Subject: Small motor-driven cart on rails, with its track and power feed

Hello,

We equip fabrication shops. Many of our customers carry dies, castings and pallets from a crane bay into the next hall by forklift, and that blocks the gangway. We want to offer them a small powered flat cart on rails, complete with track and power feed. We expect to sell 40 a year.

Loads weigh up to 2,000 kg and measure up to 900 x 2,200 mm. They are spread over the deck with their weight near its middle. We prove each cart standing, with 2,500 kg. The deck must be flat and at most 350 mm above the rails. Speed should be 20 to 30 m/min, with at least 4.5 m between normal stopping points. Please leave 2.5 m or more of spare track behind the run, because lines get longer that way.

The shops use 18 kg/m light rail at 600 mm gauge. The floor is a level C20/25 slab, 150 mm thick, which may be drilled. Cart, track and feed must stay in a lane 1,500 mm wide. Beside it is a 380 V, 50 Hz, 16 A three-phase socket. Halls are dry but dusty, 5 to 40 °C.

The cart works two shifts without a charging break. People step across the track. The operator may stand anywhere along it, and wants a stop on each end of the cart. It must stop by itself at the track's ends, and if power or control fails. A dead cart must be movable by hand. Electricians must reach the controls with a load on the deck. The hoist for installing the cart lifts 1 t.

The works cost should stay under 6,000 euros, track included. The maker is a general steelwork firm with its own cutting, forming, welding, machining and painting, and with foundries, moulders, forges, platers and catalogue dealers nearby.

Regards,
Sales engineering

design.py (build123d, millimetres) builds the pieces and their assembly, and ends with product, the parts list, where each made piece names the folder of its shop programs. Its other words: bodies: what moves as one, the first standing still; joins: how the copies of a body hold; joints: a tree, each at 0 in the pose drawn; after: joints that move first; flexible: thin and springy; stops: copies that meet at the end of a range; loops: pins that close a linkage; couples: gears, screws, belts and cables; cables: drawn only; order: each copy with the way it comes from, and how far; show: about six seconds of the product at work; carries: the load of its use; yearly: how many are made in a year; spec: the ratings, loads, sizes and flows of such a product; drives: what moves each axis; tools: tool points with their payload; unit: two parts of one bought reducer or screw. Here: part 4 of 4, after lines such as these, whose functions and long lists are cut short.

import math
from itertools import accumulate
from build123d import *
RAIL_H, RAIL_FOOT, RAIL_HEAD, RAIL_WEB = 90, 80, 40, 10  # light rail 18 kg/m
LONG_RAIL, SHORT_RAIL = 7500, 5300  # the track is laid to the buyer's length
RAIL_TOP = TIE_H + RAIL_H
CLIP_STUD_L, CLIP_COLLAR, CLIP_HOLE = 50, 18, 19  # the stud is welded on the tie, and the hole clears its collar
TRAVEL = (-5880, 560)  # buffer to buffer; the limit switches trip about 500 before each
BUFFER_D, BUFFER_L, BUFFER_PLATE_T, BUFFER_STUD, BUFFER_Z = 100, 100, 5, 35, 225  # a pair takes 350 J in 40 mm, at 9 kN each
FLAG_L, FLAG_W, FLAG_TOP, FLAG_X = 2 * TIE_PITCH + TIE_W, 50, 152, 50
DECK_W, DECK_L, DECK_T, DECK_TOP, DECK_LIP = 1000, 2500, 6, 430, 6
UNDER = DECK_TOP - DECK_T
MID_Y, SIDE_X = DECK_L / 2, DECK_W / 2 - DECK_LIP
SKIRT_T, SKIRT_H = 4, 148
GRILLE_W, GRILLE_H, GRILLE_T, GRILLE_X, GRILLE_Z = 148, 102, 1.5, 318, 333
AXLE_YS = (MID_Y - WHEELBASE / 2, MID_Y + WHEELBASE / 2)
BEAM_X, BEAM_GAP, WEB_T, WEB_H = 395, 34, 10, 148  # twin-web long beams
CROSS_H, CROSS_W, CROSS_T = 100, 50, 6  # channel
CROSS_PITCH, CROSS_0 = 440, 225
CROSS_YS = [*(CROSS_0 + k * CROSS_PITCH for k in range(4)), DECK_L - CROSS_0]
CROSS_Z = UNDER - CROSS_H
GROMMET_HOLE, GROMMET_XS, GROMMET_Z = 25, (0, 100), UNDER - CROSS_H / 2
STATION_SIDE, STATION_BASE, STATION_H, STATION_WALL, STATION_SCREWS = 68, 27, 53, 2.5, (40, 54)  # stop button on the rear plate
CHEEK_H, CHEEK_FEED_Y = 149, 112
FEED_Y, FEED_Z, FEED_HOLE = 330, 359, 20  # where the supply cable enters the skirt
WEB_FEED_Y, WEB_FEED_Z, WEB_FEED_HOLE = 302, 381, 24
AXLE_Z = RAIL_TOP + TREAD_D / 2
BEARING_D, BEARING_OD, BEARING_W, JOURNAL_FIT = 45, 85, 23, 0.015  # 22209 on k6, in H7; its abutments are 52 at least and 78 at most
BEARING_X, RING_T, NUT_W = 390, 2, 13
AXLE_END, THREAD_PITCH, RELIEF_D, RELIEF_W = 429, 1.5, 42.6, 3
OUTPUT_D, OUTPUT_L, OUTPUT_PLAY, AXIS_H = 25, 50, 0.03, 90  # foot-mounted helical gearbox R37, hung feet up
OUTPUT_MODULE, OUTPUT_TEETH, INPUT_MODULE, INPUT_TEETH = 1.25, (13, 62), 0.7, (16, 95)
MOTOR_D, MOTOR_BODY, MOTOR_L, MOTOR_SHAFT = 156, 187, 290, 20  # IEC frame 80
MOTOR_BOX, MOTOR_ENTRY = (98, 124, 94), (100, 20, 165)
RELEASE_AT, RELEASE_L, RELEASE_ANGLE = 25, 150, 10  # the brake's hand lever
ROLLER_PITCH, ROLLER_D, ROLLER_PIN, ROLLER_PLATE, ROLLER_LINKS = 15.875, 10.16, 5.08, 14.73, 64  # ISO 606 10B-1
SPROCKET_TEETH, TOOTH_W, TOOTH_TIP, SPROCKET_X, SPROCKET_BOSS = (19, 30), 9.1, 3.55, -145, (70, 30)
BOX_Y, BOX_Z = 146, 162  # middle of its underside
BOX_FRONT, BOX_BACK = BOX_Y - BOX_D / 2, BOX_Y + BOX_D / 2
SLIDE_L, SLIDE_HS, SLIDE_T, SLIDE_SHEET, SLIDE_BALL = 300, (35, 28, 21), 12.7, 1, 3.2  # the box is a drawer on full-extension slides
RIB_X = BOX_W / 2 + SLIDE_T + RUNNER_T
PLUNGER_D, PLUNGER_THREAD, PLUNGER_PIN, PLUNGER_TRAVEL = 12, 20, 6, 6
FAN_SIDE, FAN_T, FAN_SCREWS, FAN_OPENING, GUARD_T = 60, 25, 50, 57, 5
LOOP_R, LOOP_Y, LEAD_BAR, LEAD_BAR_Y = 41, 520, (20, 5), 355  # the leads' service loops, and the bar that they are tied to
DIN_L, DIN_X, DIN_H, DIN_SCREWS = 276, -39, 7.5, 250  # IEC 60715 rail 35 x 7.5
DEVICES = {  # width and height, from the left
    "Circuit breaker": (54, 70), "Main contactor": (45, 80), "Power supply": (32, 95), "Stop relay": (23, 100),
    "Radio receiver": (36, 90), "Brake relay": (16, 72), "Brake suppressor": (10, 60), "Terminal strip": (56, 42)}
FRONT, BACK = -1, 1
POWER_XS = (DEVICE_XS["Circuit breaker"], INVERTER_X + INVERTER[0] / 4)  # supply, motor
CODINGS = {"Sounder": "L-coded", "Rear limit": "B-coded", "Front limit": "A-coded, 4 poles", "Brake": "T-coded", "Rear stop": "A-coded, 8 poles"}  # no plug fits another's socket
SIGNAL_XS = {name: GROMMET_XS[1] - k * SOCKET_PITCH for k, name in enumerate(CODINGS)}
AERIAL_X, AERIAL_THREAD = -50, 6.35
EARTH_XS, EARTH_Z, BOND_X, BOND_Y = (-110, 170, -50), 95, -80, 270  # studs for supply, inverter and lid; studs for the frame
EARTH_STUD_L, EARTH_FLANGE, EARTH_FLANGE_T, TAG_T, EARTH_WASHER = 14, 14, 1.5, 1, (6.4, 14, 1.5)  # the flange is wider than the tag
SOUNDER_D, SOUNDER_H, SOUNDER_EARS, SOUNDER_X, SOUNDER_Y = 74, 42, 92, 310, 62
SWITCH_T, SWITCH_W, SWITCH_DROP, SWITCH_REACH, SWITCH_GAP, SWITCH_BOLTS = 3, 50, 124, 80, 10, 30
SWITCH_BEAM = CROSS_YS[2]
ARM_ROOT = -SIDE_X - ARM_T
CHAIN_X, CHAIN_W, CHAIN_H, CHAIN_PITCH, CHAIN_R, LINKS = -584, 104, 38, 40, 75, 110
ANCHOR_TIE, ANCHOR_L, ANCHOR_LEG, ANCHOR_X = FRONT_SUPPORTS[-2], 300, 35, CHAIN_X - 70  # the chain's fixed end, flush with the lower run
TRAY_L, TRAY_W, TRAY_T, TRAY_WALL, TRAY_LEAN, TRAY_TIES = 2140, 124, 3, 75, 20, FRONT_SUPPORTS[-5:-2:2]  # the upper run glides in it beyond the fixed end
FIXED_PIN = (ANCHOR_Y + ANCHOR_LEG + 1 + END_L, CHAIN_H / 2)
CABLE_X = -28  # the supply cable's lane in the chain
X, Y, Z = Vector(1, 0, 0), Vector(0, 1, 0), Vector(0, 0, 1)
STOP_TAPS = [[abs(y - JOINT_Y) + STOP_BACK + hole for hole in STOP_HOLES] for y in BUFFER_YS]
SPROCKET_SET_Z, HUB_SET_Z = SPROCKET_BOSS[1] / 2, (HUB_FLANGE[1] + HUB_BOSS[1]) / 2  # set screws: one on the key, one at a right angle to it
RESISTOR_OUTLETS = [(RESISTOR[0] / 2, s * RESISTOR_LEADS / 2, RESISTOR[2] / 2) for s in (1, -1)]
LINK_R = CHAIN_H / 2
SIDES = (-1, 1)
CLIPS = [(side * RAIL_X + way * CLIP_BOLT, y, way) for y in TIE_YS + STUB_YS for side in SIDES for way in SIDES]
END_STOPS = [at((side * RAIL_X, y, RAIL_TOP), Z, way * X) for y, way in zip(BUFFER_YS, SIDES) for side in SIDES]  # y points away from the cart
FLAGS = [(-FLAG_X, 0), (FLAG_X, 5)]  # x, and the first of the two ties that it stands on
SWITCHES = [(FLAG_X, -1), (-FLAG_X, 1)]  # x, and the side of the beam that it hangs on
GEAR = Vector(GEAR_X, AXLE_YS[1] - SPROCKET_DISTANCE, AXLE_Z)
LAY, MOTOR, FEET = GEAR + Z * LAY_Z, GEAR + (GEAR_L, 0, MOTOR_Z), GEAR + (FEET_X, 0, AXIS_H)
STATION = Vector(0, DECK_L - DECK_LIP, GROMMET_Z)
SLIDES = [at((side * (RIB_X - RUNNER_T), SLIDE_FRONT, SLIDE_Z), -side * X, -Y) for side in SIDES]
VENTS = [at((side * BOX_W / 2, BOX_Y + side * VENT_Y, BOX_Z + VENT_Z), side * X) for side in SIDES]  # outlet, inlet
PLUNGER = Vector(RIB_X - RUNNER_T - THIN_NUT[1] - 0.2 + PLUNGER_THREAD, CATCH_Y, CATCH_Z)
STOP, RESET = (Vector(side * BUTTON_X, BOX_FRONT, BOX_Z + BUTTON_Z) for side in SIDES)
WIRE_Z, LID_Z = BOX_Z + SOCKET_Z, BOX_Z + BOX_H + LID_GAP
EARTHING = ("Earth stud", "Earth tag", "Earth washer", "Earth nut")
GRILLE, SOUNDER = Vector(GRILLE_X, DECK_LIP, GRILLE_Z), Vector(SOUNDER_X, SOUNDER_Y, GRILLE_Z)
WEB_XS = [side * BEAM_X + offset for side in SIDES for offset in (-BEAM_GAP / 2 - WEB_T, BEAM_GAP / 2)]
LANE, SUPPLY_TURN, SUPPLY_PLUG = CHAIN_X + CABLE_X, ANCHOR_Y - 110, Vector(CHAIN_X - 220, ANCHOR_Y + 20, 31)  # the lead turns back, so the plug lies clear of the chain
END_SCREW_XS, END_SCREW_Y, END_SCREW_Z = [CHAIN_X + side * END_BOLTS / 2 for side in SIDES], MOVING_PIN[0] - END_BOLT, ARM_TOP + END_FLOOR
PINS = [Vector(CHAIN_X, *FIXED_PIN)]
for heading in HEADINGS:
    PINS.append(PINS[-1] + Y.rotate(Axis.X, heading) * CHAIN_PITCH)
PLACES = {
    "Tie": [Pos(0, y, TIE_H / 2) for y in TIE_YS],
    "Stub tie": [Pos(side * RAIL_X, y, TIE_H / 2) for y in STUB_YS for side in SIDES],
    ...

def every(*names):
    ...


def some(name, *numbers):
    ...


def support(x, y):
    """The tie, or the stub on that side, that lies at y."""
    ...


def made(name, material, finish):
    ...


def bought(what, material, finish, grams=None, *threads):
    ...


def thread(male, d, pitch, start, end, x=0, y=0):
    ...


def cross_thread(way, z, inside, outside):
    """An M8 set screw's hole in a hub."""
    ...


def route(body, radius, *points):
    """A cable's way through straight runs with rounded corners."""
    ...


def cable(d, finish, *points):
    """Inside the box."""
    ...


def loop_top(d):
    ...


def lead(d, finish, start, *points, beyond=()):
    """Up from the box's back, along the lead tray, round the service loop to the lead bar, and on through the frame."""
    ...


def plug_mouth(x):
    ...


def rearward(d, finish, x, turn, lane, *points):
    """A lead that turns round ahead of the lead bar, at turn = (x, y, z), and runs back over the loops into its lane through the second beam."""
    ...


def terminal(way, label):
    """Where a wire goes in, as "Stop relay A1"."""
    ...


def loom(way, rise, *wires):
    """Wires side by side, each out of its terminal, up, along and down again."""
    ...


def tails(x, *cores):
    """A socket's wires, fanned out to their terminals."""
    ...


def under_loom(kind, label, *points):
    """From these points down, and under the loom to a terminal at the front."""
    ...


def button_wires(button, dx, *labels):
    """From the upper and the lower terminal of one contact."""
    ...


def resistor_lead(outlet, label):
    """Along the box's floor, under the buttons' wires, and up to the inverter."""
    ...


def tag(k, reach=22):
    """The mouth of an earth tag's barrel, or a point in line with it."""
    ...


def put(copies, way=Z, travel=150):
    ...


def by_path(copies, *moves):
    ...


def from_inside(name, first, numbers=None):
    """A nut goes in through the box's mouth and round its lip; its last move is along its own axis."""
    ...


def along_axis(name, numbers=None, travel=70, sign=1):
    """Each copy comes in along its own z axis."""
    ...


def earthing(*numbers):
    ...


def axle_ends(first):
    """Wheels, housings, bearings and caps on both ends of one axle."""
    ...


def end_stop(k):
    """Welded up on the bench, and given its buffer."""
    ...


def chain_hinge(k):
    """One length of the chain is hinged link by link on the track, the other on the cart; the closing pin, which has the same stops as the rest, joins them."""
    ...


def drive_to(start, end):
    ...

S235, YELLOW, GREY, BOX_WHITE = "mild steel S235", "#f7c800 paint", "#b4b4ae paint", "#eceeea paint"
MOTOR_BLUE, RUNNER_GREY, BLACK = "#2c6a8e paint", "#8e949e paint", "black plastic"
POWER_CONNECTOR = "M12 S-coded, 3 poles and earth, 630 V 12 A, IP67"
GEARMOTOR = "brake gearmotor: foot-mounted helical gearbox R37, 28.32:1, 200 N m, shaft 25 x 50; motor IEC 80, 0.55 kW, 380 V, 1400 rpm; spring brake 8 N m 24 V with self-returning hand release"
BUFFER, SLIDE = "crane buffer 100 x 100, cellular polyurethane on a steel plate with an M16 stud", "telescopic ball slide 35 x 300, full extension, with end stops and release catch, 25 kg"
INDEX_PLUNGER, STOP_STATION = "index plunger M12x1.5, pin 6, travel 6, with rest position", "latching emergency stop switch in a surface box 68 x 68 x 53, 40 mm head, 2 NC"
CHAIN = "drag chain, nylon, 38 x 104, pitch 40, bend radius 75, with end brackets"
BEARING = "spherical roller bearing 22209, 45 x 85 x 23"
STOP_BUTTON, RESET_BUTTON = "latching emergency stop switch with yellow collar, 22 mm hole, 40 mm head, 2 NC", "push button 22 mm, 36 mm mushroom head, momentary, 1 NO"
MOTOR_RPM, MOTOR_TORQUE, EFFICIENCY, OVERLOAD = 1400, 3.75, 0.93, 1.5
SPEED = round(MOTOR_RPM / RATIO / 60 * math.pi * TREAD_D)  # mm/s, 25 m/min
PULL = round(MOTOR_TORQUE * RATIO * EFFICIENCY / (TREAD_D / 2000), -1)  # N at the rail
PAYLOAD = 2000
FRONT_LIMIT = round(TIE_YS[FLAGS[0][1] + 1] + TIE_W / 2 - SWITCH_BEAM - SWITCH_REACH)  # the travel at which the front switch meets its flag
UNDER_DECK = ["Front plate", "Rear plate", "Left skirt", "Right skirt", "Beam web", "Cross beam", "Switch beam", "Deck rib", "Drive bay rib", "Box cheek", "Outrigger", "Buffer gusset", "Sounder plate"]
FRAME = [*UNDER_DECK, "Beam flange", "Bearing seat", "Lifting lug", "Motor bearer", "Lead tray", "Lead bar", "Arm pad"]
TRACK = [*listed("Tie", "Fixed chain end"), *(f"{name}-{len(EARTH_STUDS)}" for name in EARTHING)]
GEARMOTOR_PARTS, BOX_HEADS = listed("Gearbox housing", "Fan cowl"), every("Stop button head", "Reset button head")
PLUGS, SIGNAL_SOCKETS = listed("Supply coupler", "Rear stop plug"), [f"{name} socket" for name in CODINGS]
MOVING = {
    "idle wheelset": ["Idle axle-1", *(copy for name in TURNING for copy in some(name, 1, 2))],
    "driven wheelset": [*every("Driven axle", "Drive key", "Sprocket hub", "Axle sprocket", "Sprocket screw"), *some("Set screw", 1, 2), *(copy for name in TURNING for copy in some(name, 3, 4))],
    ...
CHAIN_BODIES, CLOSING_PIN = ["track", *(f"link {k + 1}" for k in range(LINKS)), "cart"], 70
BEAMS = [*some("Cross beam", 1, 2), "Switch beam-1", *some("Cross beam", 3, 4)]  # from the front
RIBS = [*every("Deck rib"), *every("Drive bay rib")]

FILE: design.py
WELDS = [  # MAG fillet welds, stitched under the deck; the box is TIG-welded, and the studs are shot on
    *(["Deck-1", copy] for copy in every(*UNDER_DECK)),
    *([f"Beam flange-{k // 2 + 1}", f"Beam web-{k + 1}"] for k in range(4)),
    *([f"Bearing seat-{k + 1}", f"Beam web-{2 * (k % 2) + web}"] for k in range(4) for web in (1, 2)),
    *([beam, web] for beam in BEAMS for web in some("Beam web", 2, 3)),
    *([rib, BEAMS[k // 2 + end]] for k, rib in enumerate(RIBS) for end in (0, 1)),
    *([cheek, other] for cheek in every("Box cheek") for other in ("Cross beam-1", "Front plate-1")),
    *([copy, other] for k, copy in enumerate(every("Outrigger")) for other in (("Beam web-1", "Left skirt-1") if k < len(CROSS_YS) else ("Beam web-4", "Right skirt-1"))),
    *([plate, other] for plate in every("Front plate", "Rear plate") for other in every("Beam web", "Left skirt", "Right skirt")),
    *([gusset, other] for k, gusset in enumerate(every("Buffer gusset")) for other in (("Front plate-1", BEAMS[0]) if k < 2 else ("Rear plate-1", BEAMS[-1]))),
    *([lug, f"Beam flange-{k // 2 + 1}"] for k, lug in enumerate(every("Lifting lug"))), ["Arm pad-1", "Left skirt-1"],
    *([copy, rib] for copies, ribs in ((every("Lead tray", "Lead bar"), RIBS[:2]), (every("Motor bearer"), RIBS[-2:])) for copy in copies for rib in ribs), ["Catch plate-1", "Box end-2"], ["Chain guard side-1", "Chain guard-1"],
    *([end, "Control box-1"] for end in every("Box end")), ["Tow arm-1", "Arm lug-1"], ["Arm shelf-1", "Arm lug-1"], ["Arm shelf-1", "Tow arm-1"],
    *([f"Limit flag-{k + 1}", copy] for k, (_, tie) in enumerate(FLAGS) for copy in some("Tie", tie + 1, tie + 2)), ["Chain anchor-1", support(ANCHOR_X, ANCHOR_TIE)],
    *([arm, other] for arm, y in zip(every("Tray arm"), TRAY_TIES) for other in (support(ANCHOR_X, y), "Glide tray-1")), ["Anchor tongue-1", "Chain anchor-1"],
    *([stud, support(x, y)] for stud, (x, y, _) in zip(every("Clip stud"), CLIPS)), *zip(every("End stop face"), every("End stop base")),
    *([cheek, f"{name}-{k // 2 + 1}"] for k, cheek in enumerate(every("End stop cheek")) for name in ("End stop base", "End stop face")),
    *zip(every("Earth stud"), [*some("Control box", 1, 1, 1), "Box lid-1", "Control box-1", "Deck-1", "Chain anchor-1"])]
PRESSED = [
    *([f"{name}-{k + 1}", "Idle axle-1" if k < 2 else "Driven axle-1"] for name in ("Wheel", "Bearing inner ring") for k in range(4)),
    *zip(every("Shaft seal"), every("Bearing housing")), *([dowel, f"Bearing housing-{k // 2 + 1}"] for k, dowel in enumerate(every("Housing dowel"))),
    *([nut, f"Box end-{k // 2 + 1}"] for k, nut in enumerate(every("Drawer nut"))),
    *([copy, "Control box-1"] for copy in [*every("Standoff"), *every("Lid nut")[2:]]), *zip(every("Lid nut"), every("Box end")), *([copy, "Mounting plate-1"] for copy in every("Plate nut"))]
SNAPPED = [
    *([copy, "DIN rail-1"] for copy in every(*DEVICES)), ["Skirt grommet-1", "Left skirt-1"], *zip(every("Web grommet"), every("Beam web")), *zip(every("Beam grommet"), [*BEAMS[1:], *BEAMS[:4], RIBS[0], "Box cheek-2"])]

# Electrics. The radio transmitter, with its two travel keys and its own stop button, is carried by the operator and is left out.
# 380 V, 3 phases and earth, 6 A: plug > 4 x 2.5 chain cable > breaker > main contactor > inverter (2.5 A) > 4 x 1.5 cable > motor (1.5 A, 2.3 A peak).
# 24 V DC, 2.5 A: breaker > power supply > stop relay, contactor coil, receiver, brake relay, brake (1 A), limit switches, fan (0.1 A) and sounder (0.1 A).
# Stop, in two channels: stop relay S11, S21 > front button > receiver 13-14, 23-24 > rear button > S12, S22. The receiver's contacts open on the transmitter's stop and on loss of signal.
# The stop relay's 13-14 holds the contactor, and its 23-24 feeds the brake. The yellow button resets.
# Travel: receiver > limit switch of that direction (closed until it sees its flag) > inverter's FWD or REV. The inverter ramps at 0.25 m/s2, so the cart stops within 380 mm.
# Braking: the inverter's chopper passes what the motor gives back through B1-B2 to the resistor (760 V DC, 1 A, in pulses), whose case is earthed by its screws.
# Brake: the inverter's RA-RC closes the brake relay while the motor has torque; the suppressor's varistor lies across the coil. Without power the hand lever lifts it, for as long as it is held by its strap, which is left out.
# Sounder: on the receiver's HORN, while a travel key is held; the inverter waits one second before it starts.
# Earth: the supply's earth core goes to a stud in the welded box; inverter (and through it the motor), lid and frame have a wire and studs of their own.
# Heat: the fan draws about 19 m3/h through the filters, which takes the box's 48 W away at a rise of 8 K.
# A sheathed cable is drawn as one line; the combs that bridge the strip's + ways and - ways, and the ties on the lead bar, aren't drawn
PHASES, EARTH_WIRE = [(2.5, f"{colour} plastic") for colour in ("brown", "black", "grey")], (2.5, "green plastic")
PLUS, MINUS, SIGNAL = ((2, f"{colour} plastic") for colour in ("red", "blue", "white"))
# Each lead's x and z in the beams' grommets
MOTOR_LANE, BRAKE_LANE = (GROMMET_XS[1], GROMMET_Z + 3.5), (GROMMET_XS[1], GROMMET_Z - 5)
STOP_LANE, FRONT_LANE, REAR_LANE = ((GROMMET_XS[0] + dx, GROMMET_Z + dz) for dx, dz in ((0, 4), (-4, -3.5), (4, -3.5)))
RETURN_Z, BAY_Y, SWITCH_TOP, ENTRY = UNDER - 24, CROSS_YS[3] + 45, FLAG_TOP + SWITCH_GAP + 98, MOTOR + (MOTOR_ENTRY[2], -MOTOR_ENTRY[0], 0)


def on_lane(lane, y):
    return lane[0], y, lane[1]


def to_motor(lane, y, z):
    """Down behind the fourth beam, and round to a gland of the terminal box."""
    return on_lane(lane, y), (lane[0], y, z), (ENTRY.X + 65, y, z), (ENTRY.X + 65, ENTRY.Y, z), (ENTRY.X - 28, ENTRY.Y, z)


def to_switch(x, way):
    y = SWITCH_BEAM + way * SWITCH_REACH
    return (x, y, CROSS_Z + 20), (x, y, SWITCH_TOP)


def on_device(name, *cores):
    return [(kind, f"{name} {mark}") for kind, mark in cores]


CABLES = [
    lead(12, "black rubber", plug_mouth(POWER_XS[0]), (POWER_XS[0], WEB_FEED_Y, WEB_FEED_Z), (WEB_XS[0] - 12, WEB_FEED_Y, WEB_FEED_Z), (20 - SIDE_X, FEED_Y, FEED_Z), (ARM_ROOT - 45, FEED_Y, FEED_Z),
         (LANE, END_SCREW_Y - 38, END_SCREW_Z + 8.8), (LANE, END_SCREW_Y + 10, END_SCREW_Z + 8.8), beyond=[
             *reversed([[f"link {k + 1}", list((a + b) / 2 + X * CABLE_X), list((a - b).normalized())] for k, (a, b) in enumerate(zip(PINS, PINS[1:]))]),
             *route("track", 70, (LANE, FIXED_PIN[0] - LINK_R, LINK_R), (LANE, SUPPLY_TURN, LINK_R), (SUPPLY_PLUG.X, SUPPLY_TURN, SUPPLY_PLUG.Z), SUPPLY_PLUG + Y * 6)]),
    rearward(10, "black rubber", POWER_XS[1], (POWER_XS[1] - 70, 300, RETURN_Z + 10), MOTOR_LANE, *to_motor(MOTOR_LANE, BAY_Y + 12, ENTRY.Z + MOTOR_ENTRY[1])),
    rearward(6, "grey plastic", SIGNAL_XS["Brake"], (BRAKE_LANE[0], 285, RETURN_Z), BRAKE_LANE, *to_motor(BRAKE_LANE, BAY_Y, ENTRY.Z - MOTOR_ENTRY[1])),
    rearward(5, "yellow plastic", SIGNAL_XS["Front limit"], (FRONT_LANE[0], 325, RETURN_Z), FRONT_LANE, on_lane(FRONT_LANE, SWITCH_BEAM + 35), *to_switch(*SWITCHES[1])),
    rearward(5, "yellow plastic", SIGNAL_XS["Rear limit"], (REAR_LANE[0], 305, RETURN_Z), REAR_LANE, on_lane(REAR_LANE, CROSS_YS[1] + 95), *to_switch(*SWITCHES[0])),
    rearward(7, "grey plastic", SIGNAL_XS["Rear stop"], (SIGNAL_XS["Rear stop"] - 46, 320, RETURN_Z), STOP_LANE, on_lane(STOP_LANE, CROSS_YS[3] + 10), (STATION.X, BAY_Y + 40, RETURN_Z), (STATION.X, AXLE_YS[1], RETURN_Z),
             (STATION.X, CROSS_YS[4] - 70, STATION.Z), STATION + Y * 20),
    lead(5, "grey plastic", plug_mouth(SIGNAL_XS["Sounder"]), (GROMMET_XS[1], LEAD_BAR_Y - 30, loop_top(5)), (GROMMET_XS[1], CROSS_0 + CROSS_W, GROMMET_Z), (GROMMET_XS[1], CHEEK_FEED_Y, GROMMET_Z),
         (RIB_X + 40, CHEEK_FEED_Y, GROMMET_Z), (SOUNDER_X, CHEEK_FEED_Y, GRILLE_Z), SOUNDER),
    lead(*EARTH_WIRE, tag(4), (BOND_X, LEAD_BAR_Y - 20, loop_top(EARTH_WIRE[0])), tag(5, 40), tag(5)),
    *tails(POWER_XS[0], *on_device("Circuit breaker", *zip(PHASES, "135"))), *tails(POWER_XS[1], *on_device("Inverter", *zip([*PHASES, EARTH_WIRE], "UVWE"))),
    *tails(SIGNAL_XS["Rear stop"], *on_device("Stop relay", (PLUS, "S12"), (PLUS, "S22")), *on_device("Radio receiver", (PLUS, "14"), (PLUS, "24"))),
    *tails(SIGNAL_XS["Brake"], *on_device("Brake suppressor", (MINUS, "-"), (PLUS, "+"))), *tails(SIGNAL_XS["Sounder"], (PLUS, "Radio receiver HORN"), (MINUS, "Terminal strip -d")),
    *tails(SIGNAL_XS["Front limit"], *on_device("Terminal strip", (SIGNAL, "F1"), (SIGNAL, "F2"))), *tails(SIGNAL_XS["Rear limit"], *on_device("Terminal strip", (SIGNAL, "R1"), (SIGNAL, "R2"))),
    cable(2.5, "black plastic", terminal(BACK, "Radio receiver ANT"), terminal(BACK, "Radio receiver ANT") + Y * 12, (AERIAL_X, BOX_BACK - 18, WIRE_Z - 6), (AERIAL_X, BOX_BACK - 10, WIRE_Z)),
    *loom(FRONT, 60,
          *((kind, f"Circuit breaker {a}", f"Main contactor {b}") for kind, a, b in zip(PHASES, "246", "135")), (PHASES[0], "Circuit breaker 2", "Power supply L1"), (PHASES[1], "Circuit breaker 4", "Power supply L2"),
          (MINUS, "Main contactor A2", "Terminal strip -a"), (PLUS, "Radio receiver +", "Terminal strip +a"), (MINUS, "Radio receiver -", "Terminal strip -b"),
          (SIGNAL, "Radio receiver FWD", "Terminal strip F1"), (SIGNAL, "Radio receiver REV", "Terminal strip R1"), (SIGNAL, "Terminal strip F2", "Inverter FWD"), (SIGNAL, "Terminal strip R2", "Inverter REV"),
          (MINUS, "Brake relay A2", "Terminal strip -c"), (PLUS, "Brake relay 14", "Brake suppressor +"), (MINUS, "Brake suppressor -", "Terminal strip -c"), (PLUS, "Brake relay A1", "Inverter RC"),
          (PLUS, "Stop relay 13", "Terminal strip +b"), (PLUS, "Stop relay 23", "Terminal strip +b"), (MINUS, "Terminal strip -d", "Inverter COM"), (PLUS, "Terminal strip +c", "Inverter RA")),
    *loom(BACK, 30,
          (PLUS, "Power supply +b", "Stop relay A1"), (MINUS, "Power supply -b", "Stop relay A2"), (PLUS, "Power supply +a", "Terminal strip +a"), (MINUS, "Power supply -a", "Terminal strip -a"),
          (PLUS, "Main contactor A1", "Stop relay 14"), (PLUS, "Stop relay 24", "Brake relay 11"),
          *((kind, f"Main contactor {a}", f"Inverter L{k + 1}") for k, (kind, a) in enumerate(zip(PHASES, "246")))),
    *(resistor_lead(outlet, f"Inverter {mark}") for outlet, mark in zip(RESISTOR_OUTLETS, ("B1", "B2"))),
    *button_wires(STOP, -5, "Stop relay S11", "Radio receiver 13"), *button_wires(STOP, 5, "Stop relay S21", "Radio receiver 23"), *button_wires(RESET, 0, "Stop relay S34", "Stop relay S33"),
    *(under_loom(kind, label, VENTS[1].position + (-FAN_T, dy, 1 - FAN_SIDE / 2)) for kind, label, dy in ((PLUS, "Terminal strip +c", -1.5), (MINUS, "Terminal strip -d", 1.5))),
    cable(*EARTH_WIRE, (POWER_XS[0], BOX_BACK - 8, WIRE_Z + 5), (POWER_XS[0], BOX_BACK - 20, WIRE_Z + 5), (POWER_XS[0], BOX_BACK - 20, WIRE_Z + 25), tag(0, 38), tag(0)),
    cable(*EARTH_WIRE, terminal(BACK, "Inverter PE"), terminal(BACK, "Inverter PE") + Y * 24, terminal(BACK, "Inverter PE") + (0, 24, 25), tag(1, 36), tag(1)),
    cable(*EARTH_WIRE, tag(2), tag(2, 36), (-170, BOX_BACK - 40, LID_Z - 20), (-170, BOX_Y - 30, LID_Z - 20), (-100, BOX_Y - 30, LID_Z - 10), tag(3, 50), tag(3))]  # slack to lay the lid aside

# To reach breaker and inverter: pull the plunger and draw the box out, with its leads still on; the lid is then clear of the deck.
# To change the gearmotor: take off the guard, open the chain at its connecting link and undo the base's four bolts; the wheelset stays in.
# Screws in tapped holes and the clips' nuts are set with medium thread locker.
# Each shaft seal goes on lip first, over a fitting sleeve on the journal, and is pressed home on its back.
ORDER = [
    # The frame is welded and fitted out upside down, on its deck; the ways are given as it stands
    {"group": "frame", "steps": [
        put(["Deck-1"]), put(some("Beam web", 2, 3), -Z), put(BEAMS[:1], -Z),
        *(step for k, beam in enumerate(BEAMS[1:]) for step in (by_path(RIBS[2 * k:2 * k + 2], Y * CROSS_W, -Z * 160), put([beam], -Z))), put(some("Beam web", 1, 4), -Z),
        put(every("Box cheek"), -Z), put(every("Outrigger", "Sounder plate", "Motor bearer", "Lead bar"), -Z), put(every("Buffer gusset"), -Z, 270), put(every("Bearing seat", "Beam flange", "Lead tray"), -Z), put(every("Lifting lug"), -Z),
        put(every("Left skirt", "Right skirt"), -Z), put(["Arm pad-1"], -Z), put(every("Front plate", "Rear plate"), -Z, 270)]},
    {"group": "idle wheelset", "steps": [put(["Idle axle-1"]), *axle_ends(1)]},
    {"group": "chain wheel", "steps": [put(["Sprocket hub-1"]), put(["Axle sprocket-1"], -X, 20), *along_axis("Sprocket screw", travel=30)]},
    {"group": "driven wheelset", "steps": [put(["Driven axle-1"]), put(["Drive key-1"], Z, 30), put(["@chain wheel"], -X, 360), *along_axis("Set screw", (1, 2), 25), *axle_ends(3)]},
    {"group": "drive", "steps": [
        put(GEARMOTOR_PARTS), put(["Output key-1"], -Y, 20), put(["Motor sprocket-1"], -X, 50), *along_axis("Set screw", (3, 4), 30), put(["Motor base-1"], Z, 20), *along_axis("Foot bolt", travel=50),
        *(by_path(every("Foot nut")[k::2], -Z * 12, way * Y * 40) for k, way in enumerate(SIDES))]},
    {"group": "chain guard", "steps": [put(["Chain guard-1"]), put(["Chain guard side-1"], X, 20)]},
    {"group": "panel", "steps": [put(["Mounting plate-1"]), *along_axis("Plate nut", travel=10), put(["DIN rail-1"], Z, 20), *along_axis("DIN rail screw", travel=15), put(every(*DEVICES), Z, 30), put(["Inverter-1"], Z, 30), *along_axis("Inverter screw", travel=15)]},
    {"group": "lid", "steps": [put(["Box lid-1"]), *earthing(4)]},
    {"group": "control box", "steps": [
        put(["Control box-1"]), put(["Box end-1"], -X, 30), put(["Box end-2"], X, 30), put(["Catch plate-1"], X, 10), *from_inside("Drawer nut", 5), *from_inside("Lid nut", 5), *along_axis("Standoff", travel=15, sign=-1),
        *(by_path(some(name, 1, 2, 3), -Y * 40, Z * 80) for name in EARTHING), *along_axis("Earth stud", [5], 15),
        *(step for name in ("Power socket seal", "Signal socket seal", "Aerial seal", "Supply inlet", "Motor socket", *SIGNAL_SOCKETS, "Aerial", "Power socket nut", "Signal socket nut", "Aerial nut") for step in along_axis(name, travel=20)),
        put(["Braking resistor-1"], Z, 150), *along_axis("Resistor screw", travel=25),
        put(every("Stop button body", "Stop button head"), -Y, 20), put(every("Reset button body", "Reset button head"), -Y, 20), *along_axis("Button nut", travel=20), put(every("Stop contacts", "Reset contacts"), Y, 20),
        *along_axis("Filter guard", travel=10), *along_axis("Guard screw", travel=15), *from_inside("Vent nut", 8, (1, 2, 3, 4)),
        put(["@panel"], Z, 150), *along_axis("Plate screw", travel=15), by_path(["Box fan-1"], -X * 30, Z * 100), *along_axis("Fan screw", travel=40), *(by_path([nut], -X * 8, Z * 100) for nut in some("Vent nut", 5, 6, 7, 8)),
        *along_axis("Slide drawer rail", travel=15, sign=-1), *along_axis("Drawer screw", travel=15), put(["Lid gasket-1"], Z, 20), *along_axis("Lid spacer", travel=10), put(["@lid"], Z, 30), *along_axis("Lid screw", travel=15)]},
    *({"group": f"limit switch {k}", "steps": [put(some("Switch bracket", k)), put(some("Proximity switch", k), -Z, 110), *along_axis("Upper switch nut", [k], 110), *along_axis("Lower switch nut", [k], 40)]} for k in (1, 2)),
    {"group": "tow arm", "steps": [put(["Arm lug-1"]), put(["Tow arm-1"], -X, 50), put(["Arm shelf-1"], -X, 60)]},
    {"group": "cart", "steps": [
        put(["@frame"]), *earthing(6), *(step for name in ("Beam grommet", "Web grommet", "Skirt grommet") for step in along_axis(name, travel=15, sign=-1)),
        put(every("Left runner", "Right runner"), -Z, 170), *along_axis("Runner screw", travel=15),
        *(put([f"Slide {name}-{k}" for name in ("cabinet rail", "middle rail", "catch")], -side * X, 20) for k, side in zip((1, 2), SIDES)), *along_axis("Slide screw", travel=20),
        put(["@idle wheelset"], -Z, 250), put(["@driven wheelset"], -Z, 250), *along_axis("Housing washer", travel=20), *along_axis("Housing bolt", travel=50),
        put(["@drive"], -Z, 250), *along_axis("Base washer", travel=10), *along_axis("Base bolt", travel=45), {"put": ["Roller chain-1"], "in_place": "opened"},
        put(["@chain guard"], -Z, 220), *along_axis("Chain guard screw", travel=20),
        put(["@limit switch 1"], -Z, 250), put(["@limit switch 2"], -Z, 250), *along_axis("Switch washer", travel=10), *along_axis("Switch bolt", travel=20),
        {**put(["@control box"], -Y, 360), "aside": {copy: list(-side * Z * 6) for copy, side in zip(every("Slide catch"), SIDES)}},
        put(every("Plunger nut"), -Z, 30), put(every("Plunger body", "Plunger pin"), X, 35), *(put([f"{name}-5"], Y, 15) for name in EARTHING[1:]), put(PLUGS, Y, 15),
        *along_axis("Rear gland", travel=20), *along_axis("Stop station base", travel=20), *along_axis("Stop station screw", travel=40), put(every("Stop station lid", "Stop station head"), Y, 30),
        put(["Sounder-1"], -Y, 70), *along_axis("Sounder screw", travel=15), put(["Grille-1"], -Y, 20), *along_axis("Grille screw", travel=15),
        put(["@tow arm"], -X, 30), *along_axis("Arm washer", travel=10), *along_axis("Arm bolt", travel=25)]},
    *(end_stop(k) for k in range(1, len(END_STOPS) + 1)),
    # The track is laid on the floor, all from above.
    put(every("Tie", "Stub tie")), put(every("Clip stud"), Z, 20), put(every("Limit flag", "Chain anchor", "Tray arm")), put(["Anchor tongue-1"], Y, 40), *earthing(7), *along_axis("Anchor gland", travel=20), put(["Glide tray-1"]),
    # Ties and stubs are lined up, and the slab is drilled through them; the rails then cover the anchors.
    *along_axis("Floor anchor", travel=130),
    put(every("Long rail")), put(every("Short rail")), put(every("Rail clip"), Z, 120), put(every("Clip washer"), Z, 30), put(every("Clip nut"), Z, 30),
    put(some("Fishplate", 1, 3), -X, 20), put(some("Fishplate", 2, 4), X, 20), *along_axis("Fish bolt"), *along_axis("Fish nut", travel=30),
    *(put([f"@end stop {k + 1}"], Z, 20) for k in range(len(END_STOPS))), *along_axis("End stop washer", travel=10), *along_axis("End stop bolt"),
    put(["@cart"], Z, 400), put(["Supply plug-1"], Z, 70), put(["Fixed chain end-1"], Z, 60), *along_axis("Anchor screw", travel=25),
    put(["Moving chain end-1"], Z, 100), put(["Cable clamp-1"], -Y, 40), put(["Chain washer-1"], Z, 40), *along_axis("Chain screw", travel=40), *along_axis("Chain nut", travel=15),
    *({"put": every("Chain link")[k::2], "in_place": "opened"} for k in (0, 1))]  # a link's side plates are sprung open and snap over its neighbour's pins

product = {
    "name": "Rail transfer cart, 2 t, with drag chain",
    "yearly": 40,
    "pieces": {
        **{key: value for name in [*FRAME, "Arm lug", "Tow arm", "Arm shelf"] for key, value in made(name, S235, YELLOW).items()},
        **{key: value for name in ("Tie", "Stub tie", "End stop base", "End stop face", "End stop cheek", "Limit flag", "Chain anchor", "Anchor tongue", "Tray arm", "Glide tray") for key, value in made(name, S235, GREY).items()},
        **made("Wheel", "alloy steel 42CrMo4", "#3a3a3c paint"), **made("Idle axle", "steel C45", "steel"), **made("Driven axle", "steel C45", "steel"),
        **made("Bearing housing", "ductile iron", "black paint"), **made("Bearing cap", "steel C45", "black paint"), **made("Sprocket hub", "steel C45", "blackened steel"), **made("Motor base", S235, MOTOR_BLUE),
        **made("Chain guard", "steel DC01", YELLOW), **made("Chain guard side", "steel DC01", YELLOW),
        **made("Control box", "steel DC01", BOX_WHITE), **made("Box end", "steel DC01", BOX_WHITE), **made("Box lid", "steel DC01", BOX_WHITE), **made("Lid gasket", "foam", "black rubber"), **made("Mounting plate", "galvanised steel DX51D", "zinc steel"),
        **made("Left runner", S235, RUNNER_GREY), **made("Right runner", S235, RUNNER_GREY), **made("Catch plate", S235, BOX_WHITE), **made("Switch bracket", S235, "zinc steel"), **made("Grille", "stainless steel 304", "stainless steel"),
        "Deck": bought("tear plate 6 mm, stock sheet 1000 x 2500, GB/T 33974", S235, YELLOW),

        **{name: bought(f"light rail 18 kg/m, {length} long, drilled", "steel C45", GREY, None, *(thread(False, 12, 1.75, RAIL_H, RAIL_H - 20, y=y) for y in screws))
           for name, length, screws in (("Short rail", SHORT_RAIL, STOP_TAPS[0]), ("Long rail", LONG_RAIL, STOP_TAPS[1]))},
        "Fishplate": bought("fishplate for light rail 18 kg/m, 4 holes, GB/T 11265", S235, GREY),
        "Rail clip": bought("forged rail clip for light rail 18 kg/m and an M16 stud", S235, GREY),
        "Chain link": bought(CHAIN, "PA6-GF30", "#47433e plastic"), "Moving chain end": bought(CHAIN, "PA6-GF30", "#47433e plastic"), "Fixed chain end": bought(CHAIN, "PA6-GF30", "#47433e plastic"),
        "Floor anchor": bought("concrete screw anchor 10 x 80, pan head with T40 recess, hardened steel, zinc plated", "bolt steel 23MnB4", "zinc steel"),
        "Clip stud": bought("weld stud M16 x 50, ISO 13918 RD, steel 4.8", S235, GREY, None, thread(True, 16, 2, 11, CLIP_STUD_L)),
        "Buffer": bought(BUFFER, "foam", "#b8321e plastic", 390), "Buffer plate": bought(BUFFER, S235, "zinc steel", 360, thread(True, 16, 2, 0, -BUFFER_STUD)),
        "Roller chain": bought(f"roller chain 10B-1, simplex, {ROLLER_LINKS} pitches with a connecting link", "steel C45", "steel", 970),
        "Motor sprocket": bought("sprocket 10B-1, 19 teeth, finished bore 25 with keyway and two M8 holes", "steel C45", "steel", 980, *(cross_thread(way, SPROCKET_SET_Z, OUTPUT_D / 2, SPROCKET_BOSS[0] / 2) for way in (X, Y))),
        "Axle sprocket": bought("plate sprocket 10B-1, 30 teeth, bored 88 and drilled by its supplier", "steel C45", "steel", 770),
        "Gearbox housing": bought(GEARMOTOR, "cast iron", MOTOR_BLUE, 7500), "Output shaft": bought(GEARMOTOR, "case-hardening steel 16MnCr5", "steel", 1900), "Lay shaft": bought(GEARMOTOR, "case-hardening steel 16MnCr5", "steel", 750),
        "Release lever": bought(GEARMOTOR, S235, "zinc steel", 200), "Output key": bought("parallel key DIN6885 A 8 x 7 x 40, steel C45", "steel C45", "bright steel"),
        "Motor housing": bought(GEARMOTOR, "aluminium A380", MOTOR_BLUE, 2800), "Motor stator": bought(GEARMOTOR, "electrical steel M400-50A", "copper", 4200), "Motor rotor": bought(GEARMOTOR, "steel C45", "steel", 3300),
        "Motor bearing": bought(GEARMOTOR, "bearing steel 100Cr6", "steel", 110), "Brake disc": bought(GEARMOTOR, "aluminium 6061-T6", "black", 150), "Brake magnet": bought(GEARMOTOR, S235, "zinc steel", 1400),
        "Motor fan": bought(GEARMOTOR, "PP", "white plastic", 60), "Fan cowl": bought(GEARMOTOR, "steel DC01", MOTOR_BLUE, 450),
        "Bearing inner ring": bought(BEARING, "bearing steel 100Cr6", "steel", 340), "Bearing outer ring": bought(BEARING, "bearing steel 100Cr6", "steel", 240),
        "Locating ring": bought("locating ring FRB 2/85", "steel C45", "steel"), "Shaft seal": bought("rotary shaft seal 55 x 72 x 8, type A, NBR", "rubber NBR", "black rubber", 30),
        "Lock nut": bought("self-locking bearing nut GUK M45 x 1.5", "steel C45", "zinc steel", None, thread(False, BEARING_D, THREAD_PITCH, 0, NUT_W)),
        "Wheel key": bought("parallel key DIN6885 A 16 x 10 x 63, steel C45", "steel C45", "bright steel"), "Drive key": bought("parallel key DIN6885 A 18 x 11 x 50, steel C45", "steel C45", "bright steel"),
        "Grease nipple": bought("cone-head grease nipple with M8 x 1 thread", "zinc steel", "zinc steel", 4.4, thread(True, 8, 1, -5.5, 0)),
        **{f"Slide {name} rail": bought(SLIDE, "zinc steel", "zinc steel", grams) for name, grams in (("cabinet", 111), ("middle", 105), ("drawer", 84))}, "Slide catch": bought(SLIDE, "zinc steel", "zinc steel", 0.5),
        "Plunger body": bought(INDEX_PLUNGER, "zinc steel", "zinc steel", 16, thread(True, PLUNGER_D, 1.5, -1, -PLUNGER_THREAD)), "Plunger pin": bought(INDEX_PLUNGER, "steel pin, blackened, with a pa6 knob", "black", 16),
        "Box fan": bought("axial fan 60 x 60 x 25 with closed corners, 24 V 2 W, 38 m3/h", "PBT-GF30", BLACK, 64), "Filter guard": bought("finger guard with filter mat for a 60 mm fan", "ABS", BLACK, 12),
        "Stop station base": bought(STOP_STATION, "ABS", "grey plastic", 40), "Stop station lid": bought(STOP_STATION, "ABS", "yellow plastic", 85), "Stop station head": bought(STOP_STATION, "PA6", "red plastic", 14),
        "Brake suppressor": bought("two-level DIN rail terminal with varistor, 24 V DC, 10 A", "PA6 V0", "grey plastic", 25),
        "Circuit breaker": bought("circuit breaker, 3 poles, 400 V, C 6 A", "PA6 V0", "white plastic", 330), "Main contactor": bought("contactor, 3 poles, 400 V, 9 A AC-3, coil 24 V DC", "PA6 V0", "dark grey plastic", 420),
        "Power supply": bought("DIN rail power supply, class II, 380 V in, 24 V 2.5 A 60 W out", "PC V0", "#3c5f9c plastic", 400), "Stop relay": bought("safety relay 24 V DC, two channels, reset input, 2 contacts 6 A", "PA6 V0", "yellow plastic", 190),
        "Radio receiver": bought("industrial radio receiver 24 V DC, with 2 travel outputs, a horn output and 2 safety stop contacts, IEC 62745", "PC V0", "orange plastic", 240), "Brake relay": bought("relay with socket and varistor, coil 24 V DC, contacts 8 A", "PA6 V0", "#3c5f9c plastic", 70),
        "Terminal strip": bought("DIN rail terminal strip, 11 ways with bridging combs, 2.5 mm2, 24 A", "PA6 V0", "grey plastic", 110), "Inverter": bought("frequency inverter 380 V, 0.75 kW, 2.5 A, fan-cooled for any position, with braking chopper, motor overload trip and brake contact", "PC-ABS V0", "dark grey plastic", 900),
        "Braking resistor": bought("aluminium-clad braking resistor 750 ohm, 60 W, with thermal fuse and silicone leads", "aluminium 6063-T6", "aluminium", 150),
        "DIN rail": bought(f"DIN rail 35 x 7.5, {DIN_L} long", "galvanised steel DX51D", "zinc steel"),
        "Stop button body": bought(STOP_BUTTON, "PA6", "yellow plastic", 16, thread(True, 22, 1.5, -13, -0.5)), "Stop button head": bought(STOP_BUTTON, "PA6", "red plastic", 14), "Stop contacts": bought(STOP_BUTTON, "PA6", "grey plastic", 28),
        "Reset button body": bought(RESET_BUTTON, "PA6", BLACK, 12, thread(True, 22, 1.5, -13, -0.5)), "Reset button head": bought(RESET_BUTTON, "PA6", "yellow plastic", 7), "Reset contacts": bought(RESET_BUTTON, "PA6", "grey plastic", 19),
        "Button nut": bought("fixing ring M22 x 1.5", "PA6", "grey plastic", 4, thread(False, 22, 1.5, 0, 6)),
        **{name: bought("cable gland M20 x 1.5, cable 7 to 13 mm, nylon, IP68", "PA6", BLACK, 13, thread(True, 20, 1.5, -8, 0)) for name in ("Anchor gland", "Rear gland")},
        **{name: bought(f"panel connector with {contacts} and wire tails, {POWER_CONNECTOR}", "brass C360", "nickel", 35, thread(True, 20, 1.5, -8, 0), thread(True, 12, 1, 4, 14)) for name, contacts in (("Supply inlet", "pins"), ("Motor socket", "sleeves"))},
        **{name: bought(f"angled cable connector with {contacts}, {POWER_CONNECTOR}", "PA6", BLACK, 45, thread(False, 12, 1, 5, 14)) for name, contacts in (("Supply coupler", "sleeves"), ("Motor plug", "pins"))},
        **{f"{name} socket": bought(f"panel connector with wire tails, M12 {coding}, 24 V 2 A, IP67", "brass C360", "nickel", 16, thread(True, 12, 1, -8, 0), thread(True, 12, 1, 4, 14)) for name, coding in CODINGS.items()},
        **{f"{name} plug": bought(f"angled cable connector, M12 {coding}, 24 V 2 A, IP67", "PA6", BLACK, 16, thread(False, 12, 1, 5, 14)) for name, coding in CODINGS.items()},
        "Power socket nut": bought("connector nut M20 x 1.5", "brass C360", "nickel", 6, thread(False, 20, 1.5, 0, 4)), "Signal socket nut": bought("connector nut M12 x 1", "brass C360", "nickel", 2, thread(False, 12, 1, 0, 4)),
        "Lid nut": bought("closed-end self-clinching nut M4", "stainless steel 303", "stainless steel", 2, thread(False, 4, 0.7, -1.4, 7)), "Lid spacer": bought("distance ring 4.3 x 8 x 2", "aluminium 6061-T6", "aluminium", 0.2),
        "Earth stud": bought("earthing weld stud M6 x 14 with a 14 mm contact flange, steel 4.8, copper plated", S235, "copper plated steel", 4.4, thread(True, 6, 1, EARTH_FLANGE_T + 1, EARTH_STUD_L)),
        "Earth washer": bought("conical spring washer DIN 6796 for M6, 6.4 x 14 x 1.5", "spring steel", "zinc steel", 1.4),
        "Aerial": bought("stub aerial 433 MHz with SMA bulkhead", "brass C360", "black rubber", 9, thread(True, AERIAL_THREAD, 0.7, -10, 0)), "Aerial nut": bought("SMA nut 1/4-36", "brass C360", "brass", 1, thread(False, AERIAL_THREAD, 0.7, 0, 2.5)),
        "Earth tag": bought("ring terminal M6, 2.5 mm2", "copper", "tin", 2), "Sounder": bought("warning sounder 24 V DC 2.4 W, 105 dB", "ABS", BLACK, 120),
        "Proximity switch": bought("inductive proximity switch M30, 15 mm, two-wire 24 V DC, NC, with M12 plug", "brass C360", "nickel", 150, thread(True, 30, 1.5, 1, 58)),
        **{name: bought("lock nut M30 x 1.5", "brass C360", "nickel", 18, thread(False, 30, 1.5, 0, 5)) for name in ("Upper switch nut", "Lower switch nut")},
        "Supply plug": bought("industrial plug IEC 60309, 380 V 16 A, 3 poles and earth", "PA6", "red plastic", 160), "Cable clamp": bought("rubber-lined cable clip for 12 mm cable and an M6 screw", "zinc steel", "black rubber", 12),
        **{name: {**bought(f"rubber grommet for a {hole} mm hole, {panel} mm panel", "rubber", "black rubber"), "flexible": True} for name, hole, panel in (("Beam grommet", GROMMET_HOLE, CROSS_T), ("Web grommet", WEB_FEED_HOLE, WEB_T), ("Skirt grommet", FEED_HOLE, SKIRT_T))},
        **{name: {"bought": size, "finish": GREY} for name, size in (("Clip washer", "ISO7089 M16"), ("Clip nut", "ISO4032 M16"))},
        **{name: {"bought": size, "finish": "blackened steel"} for name, size in (("Fish bolt", "ISO4017 M16x60"), ("Fish nut", "ISO7040 M16"))},
        **{name: {"bought": size, "finish": YELLOW} for name, size in (("Arm washer", "ISO7089 M8"), ("Arm bolt", "ISO4017 M8x20"))},
        "Lid screw": {"bought": "ISO7380 M4x10", "finish": BOX_WHITE},
        **{name: {"bought": size} for name, size in {
            "End stop washer": "ISO7089 M12", "End stop bolt": "ISO4017 M12x35", "Buffer nut": "ISO7040 M16", "Anchor screw": "ISO10642 M6x12", "Chain screw": "ISO4762 M6x20", "Chain washer": "ISO7089 M6", "Chain nut": "ISO7040 M6",
            "Grille screw": "ISO7380 M3x8", "Sounder screw": "ISO7380 M4x8", "Stop station screw": "ISO7380 M4x8",
            "Cap screw": "ISO4762 M8x20", "Housing washer": "ISO7089 M16", "Housing bolt": "ISO4017 M16x40", "Housing dowel": "ISO2338 10x24", "Sprocket screw": "ISO4762 M8x20", "Set screw": "ISO4026 M8x12",
            "Foot bolt": "ISO4017 M8x40", "Foot nut": "ISO7040 M8", "Base washer": "ISO7089 M12", "Base bolt": "ISO4017 M12x35", "Chain guard screw": "ISO7380 M6x12", "Switch washer": "ISO7089 M6", "Switch bolt": "ISO4017 M6x12",
            "Runner screw": "ISO7380 M6x10", "Slide screw": "ISO7380 M4x6", "Drawer screw": "ISO7380 M4x6", "Drawer nut": "CLINCH M4", "Plunger nut": "ISO4035 M12x1.5",
            "Guard screw": "ISO7380 M4x10", "Fan screw": "ISO7380 M4x35", "Vent nut": "ISO4032 M4", "Plate nut": "CLINCH M4",
            "Standoff": "STANDOFF M4x8", "Plate screw": "ISO7380 M4x8", "DIN rail screw": "ISO7380 M4x6", "Inverter screw": "ISO7380 M4x8", "Resistor screw": "ISO7380 M4x8", "Earth nut": "ISO7040 M6",
            "Power socket seal": "ORING 20x1.5", "Signal socket seal": "ORING 12x1.5", "Aerial seal": "ORING 6.35x1"}.items()}},
    "bodies": {"track": TRACK, "cart": [copy for copy in every(*PLACES) if copy not in {*TRACK, *sum(MOVING.values(), [])}], **MOVING},
    "joins": [*([*pair, "weld"] for pair in WELDS), *([*pair, "press"] for pair in PRESSED), *([*pair, "snap"] for pair in SNAPPED),
              *([*pair, "glue"] for pair in zip(every("Buffer"), every("Buffer plate")))],  # bonded by their maker
    "joints": [
        {"name": "travel", "type": "slide", "on": "track", "moves": "cart", "at": [0, MID_Y, RAIL_TOP], "axis": [0, 1, 0], "range": list(TRAVEL)},
        *({"name": name, "type": "hinge", "on": "cart", "moves": body, "at": list(spot), "axis": list(axis)} for name, body, spot, axis in (
            ("idle axle", "idle wheelset", (0, AXLE_YS[0], AXLE_Z), X), ("driven axle", "driven wheelset", (0, AXLE_YS[1], AXLE_Z), X),
            ("output shaft", "output shaft", GEAR, X), ("lay shaft", "lay shaft", LAY, X), ("motor", "rotor", MOTOR, X))),
        {"name": "brake release", "type": "hinge", "on": "cart", "moves": "release lever", "at": list(MOTOR + X * (MOTOR_BODY + RELEASE_AT)), "axis": [0, 0, -1], "range": [0, RELEASE_ANGLE]},
        {"name": "box catch", "type": "slide", "on": "cart", "moves": "plunger pin", "at": list(PLUNGER), "axis": [1, 0, 0], "range": [0, PLUNGER_TRAVEL]},
        *({"name": name, "type": "slide", "on": on, "moves": body, "at": list((slide * Pos(0, 0, SLIDE_T / 2)).position), "axis": [0, -1, 0], "range": [0, SLIDE_L / 2],
           "after": {"box catch": PLUNGER_TRAVEL, **dict.fromkeys(before, SLIDE_L / 2)}} for name, on, body, slide, before in (
            ("left slide", "cart", "left middle rail", SLIDES[0], []), ("right slide", "cart", "right middle rail", SLIDES[1], ["left slide"]), ("box slide", "left middle rail", "box", SLIDES[0], ["left slide", "right slide"]))),
        {"name": "stop button", "type": "slide", "on": "box", "moves": "stop head", "at": list(STOP), "axis": [0, 1, 0], "range": [0, 5]},
        {"name": "reset button", "type": "slide", "on": "box", "moves": "reset head", "at": list(RESET), "axis": [0, 1, 0], "range": [0, 4]},
        {"name": "rear stop button", "type": "slide", "on": "cart", "moves": "rear stop head", "at": list(STATION + Y * STATION_H), "axis": [0, -1, 0], "range": [0, 5]},
        *(chain_hinge(k) for k in [*range(CLOSING_PIN), *range(LINKS, CLOSING_PIN, -1)])],
    "loops": [{"between": CHAIN_BODIES[CLOSING_PIN:CLOSING_PIN + 2], "at": list(PINS[CLOSING_PIN]), "axis": [1, 0, 0]}],
    "stops": [{"joint": "travel", "at": TRAVEL[0], "between": ["Front plate-1", "Buffer-1"]}, {"joint": "travel", "at": TRAVEL[1], "between": ["Rear plate-1", "Buffer-3"]}],
    "couples": [  # the cart's weight presses the wheels on the rails; each axle rolls on both its wheels, and only the left one is named
        {"follows": "idle axle", "drive": "travel", "between": ["Wheel-1", "Long rail-1"], "friction": True},
        {"follows": "driven axle", "drive": "travel", "between": ["Wheel-3", "Long rail-1"], "friction": True},
        {"follows": "output shaft", "drive": "driven axle", "between": ["Motor sprocket-1", "Axle sprocket-1"], "belt": "Roller chain-1"},
        {"follows": "lay shaft", "drive": "output shaft", "ratio": -OUTPUT_TEETH[1] / OUTPUT_TEETH[0], "between": ["Lay shaft-1", "Output shaft-1"], "unit": True},
        {"follows": "motor", "drive": "lay shaft", "ratio": -INPUT_TEETH[1] / INPUT_TEETH[0], "between": ["Motor rotor-1", "Lay shaft-1"], "unit": True}],
    "drives": [{"joint": "travel", "by": ["Motor stator-1", "Motor rotor-1"], "rated": PULL, "peak": OVERLOAD * PULL, "speed": SPEED, "brake": True}],
    # The load is spread over the deck, with its weight between the rails; it is given at the deck's middle
    "tools": [{"on": "Deck-1", "at": [0, MID_Y, DECK_TOP], "payload_kg": PAYLOAD}],
    "carries": [{"on": ["Deck-1"], "newtons": round(9.81 * PAYLOAD)}],
    "cables": CABLES,
    "order": ORDER,
    "show": [{"move": {"reset button": 4}, "seconds": 0.2}, {"move": {"reset button": 0}, "seconds": 0.2}, *drive_to(0, FRONT_LIMIT), {"move": {"stop button": 5}, "seconds": 0.3}],
    "spec": {"grams": 1230000, "volts": 380, "watts": 800},
}
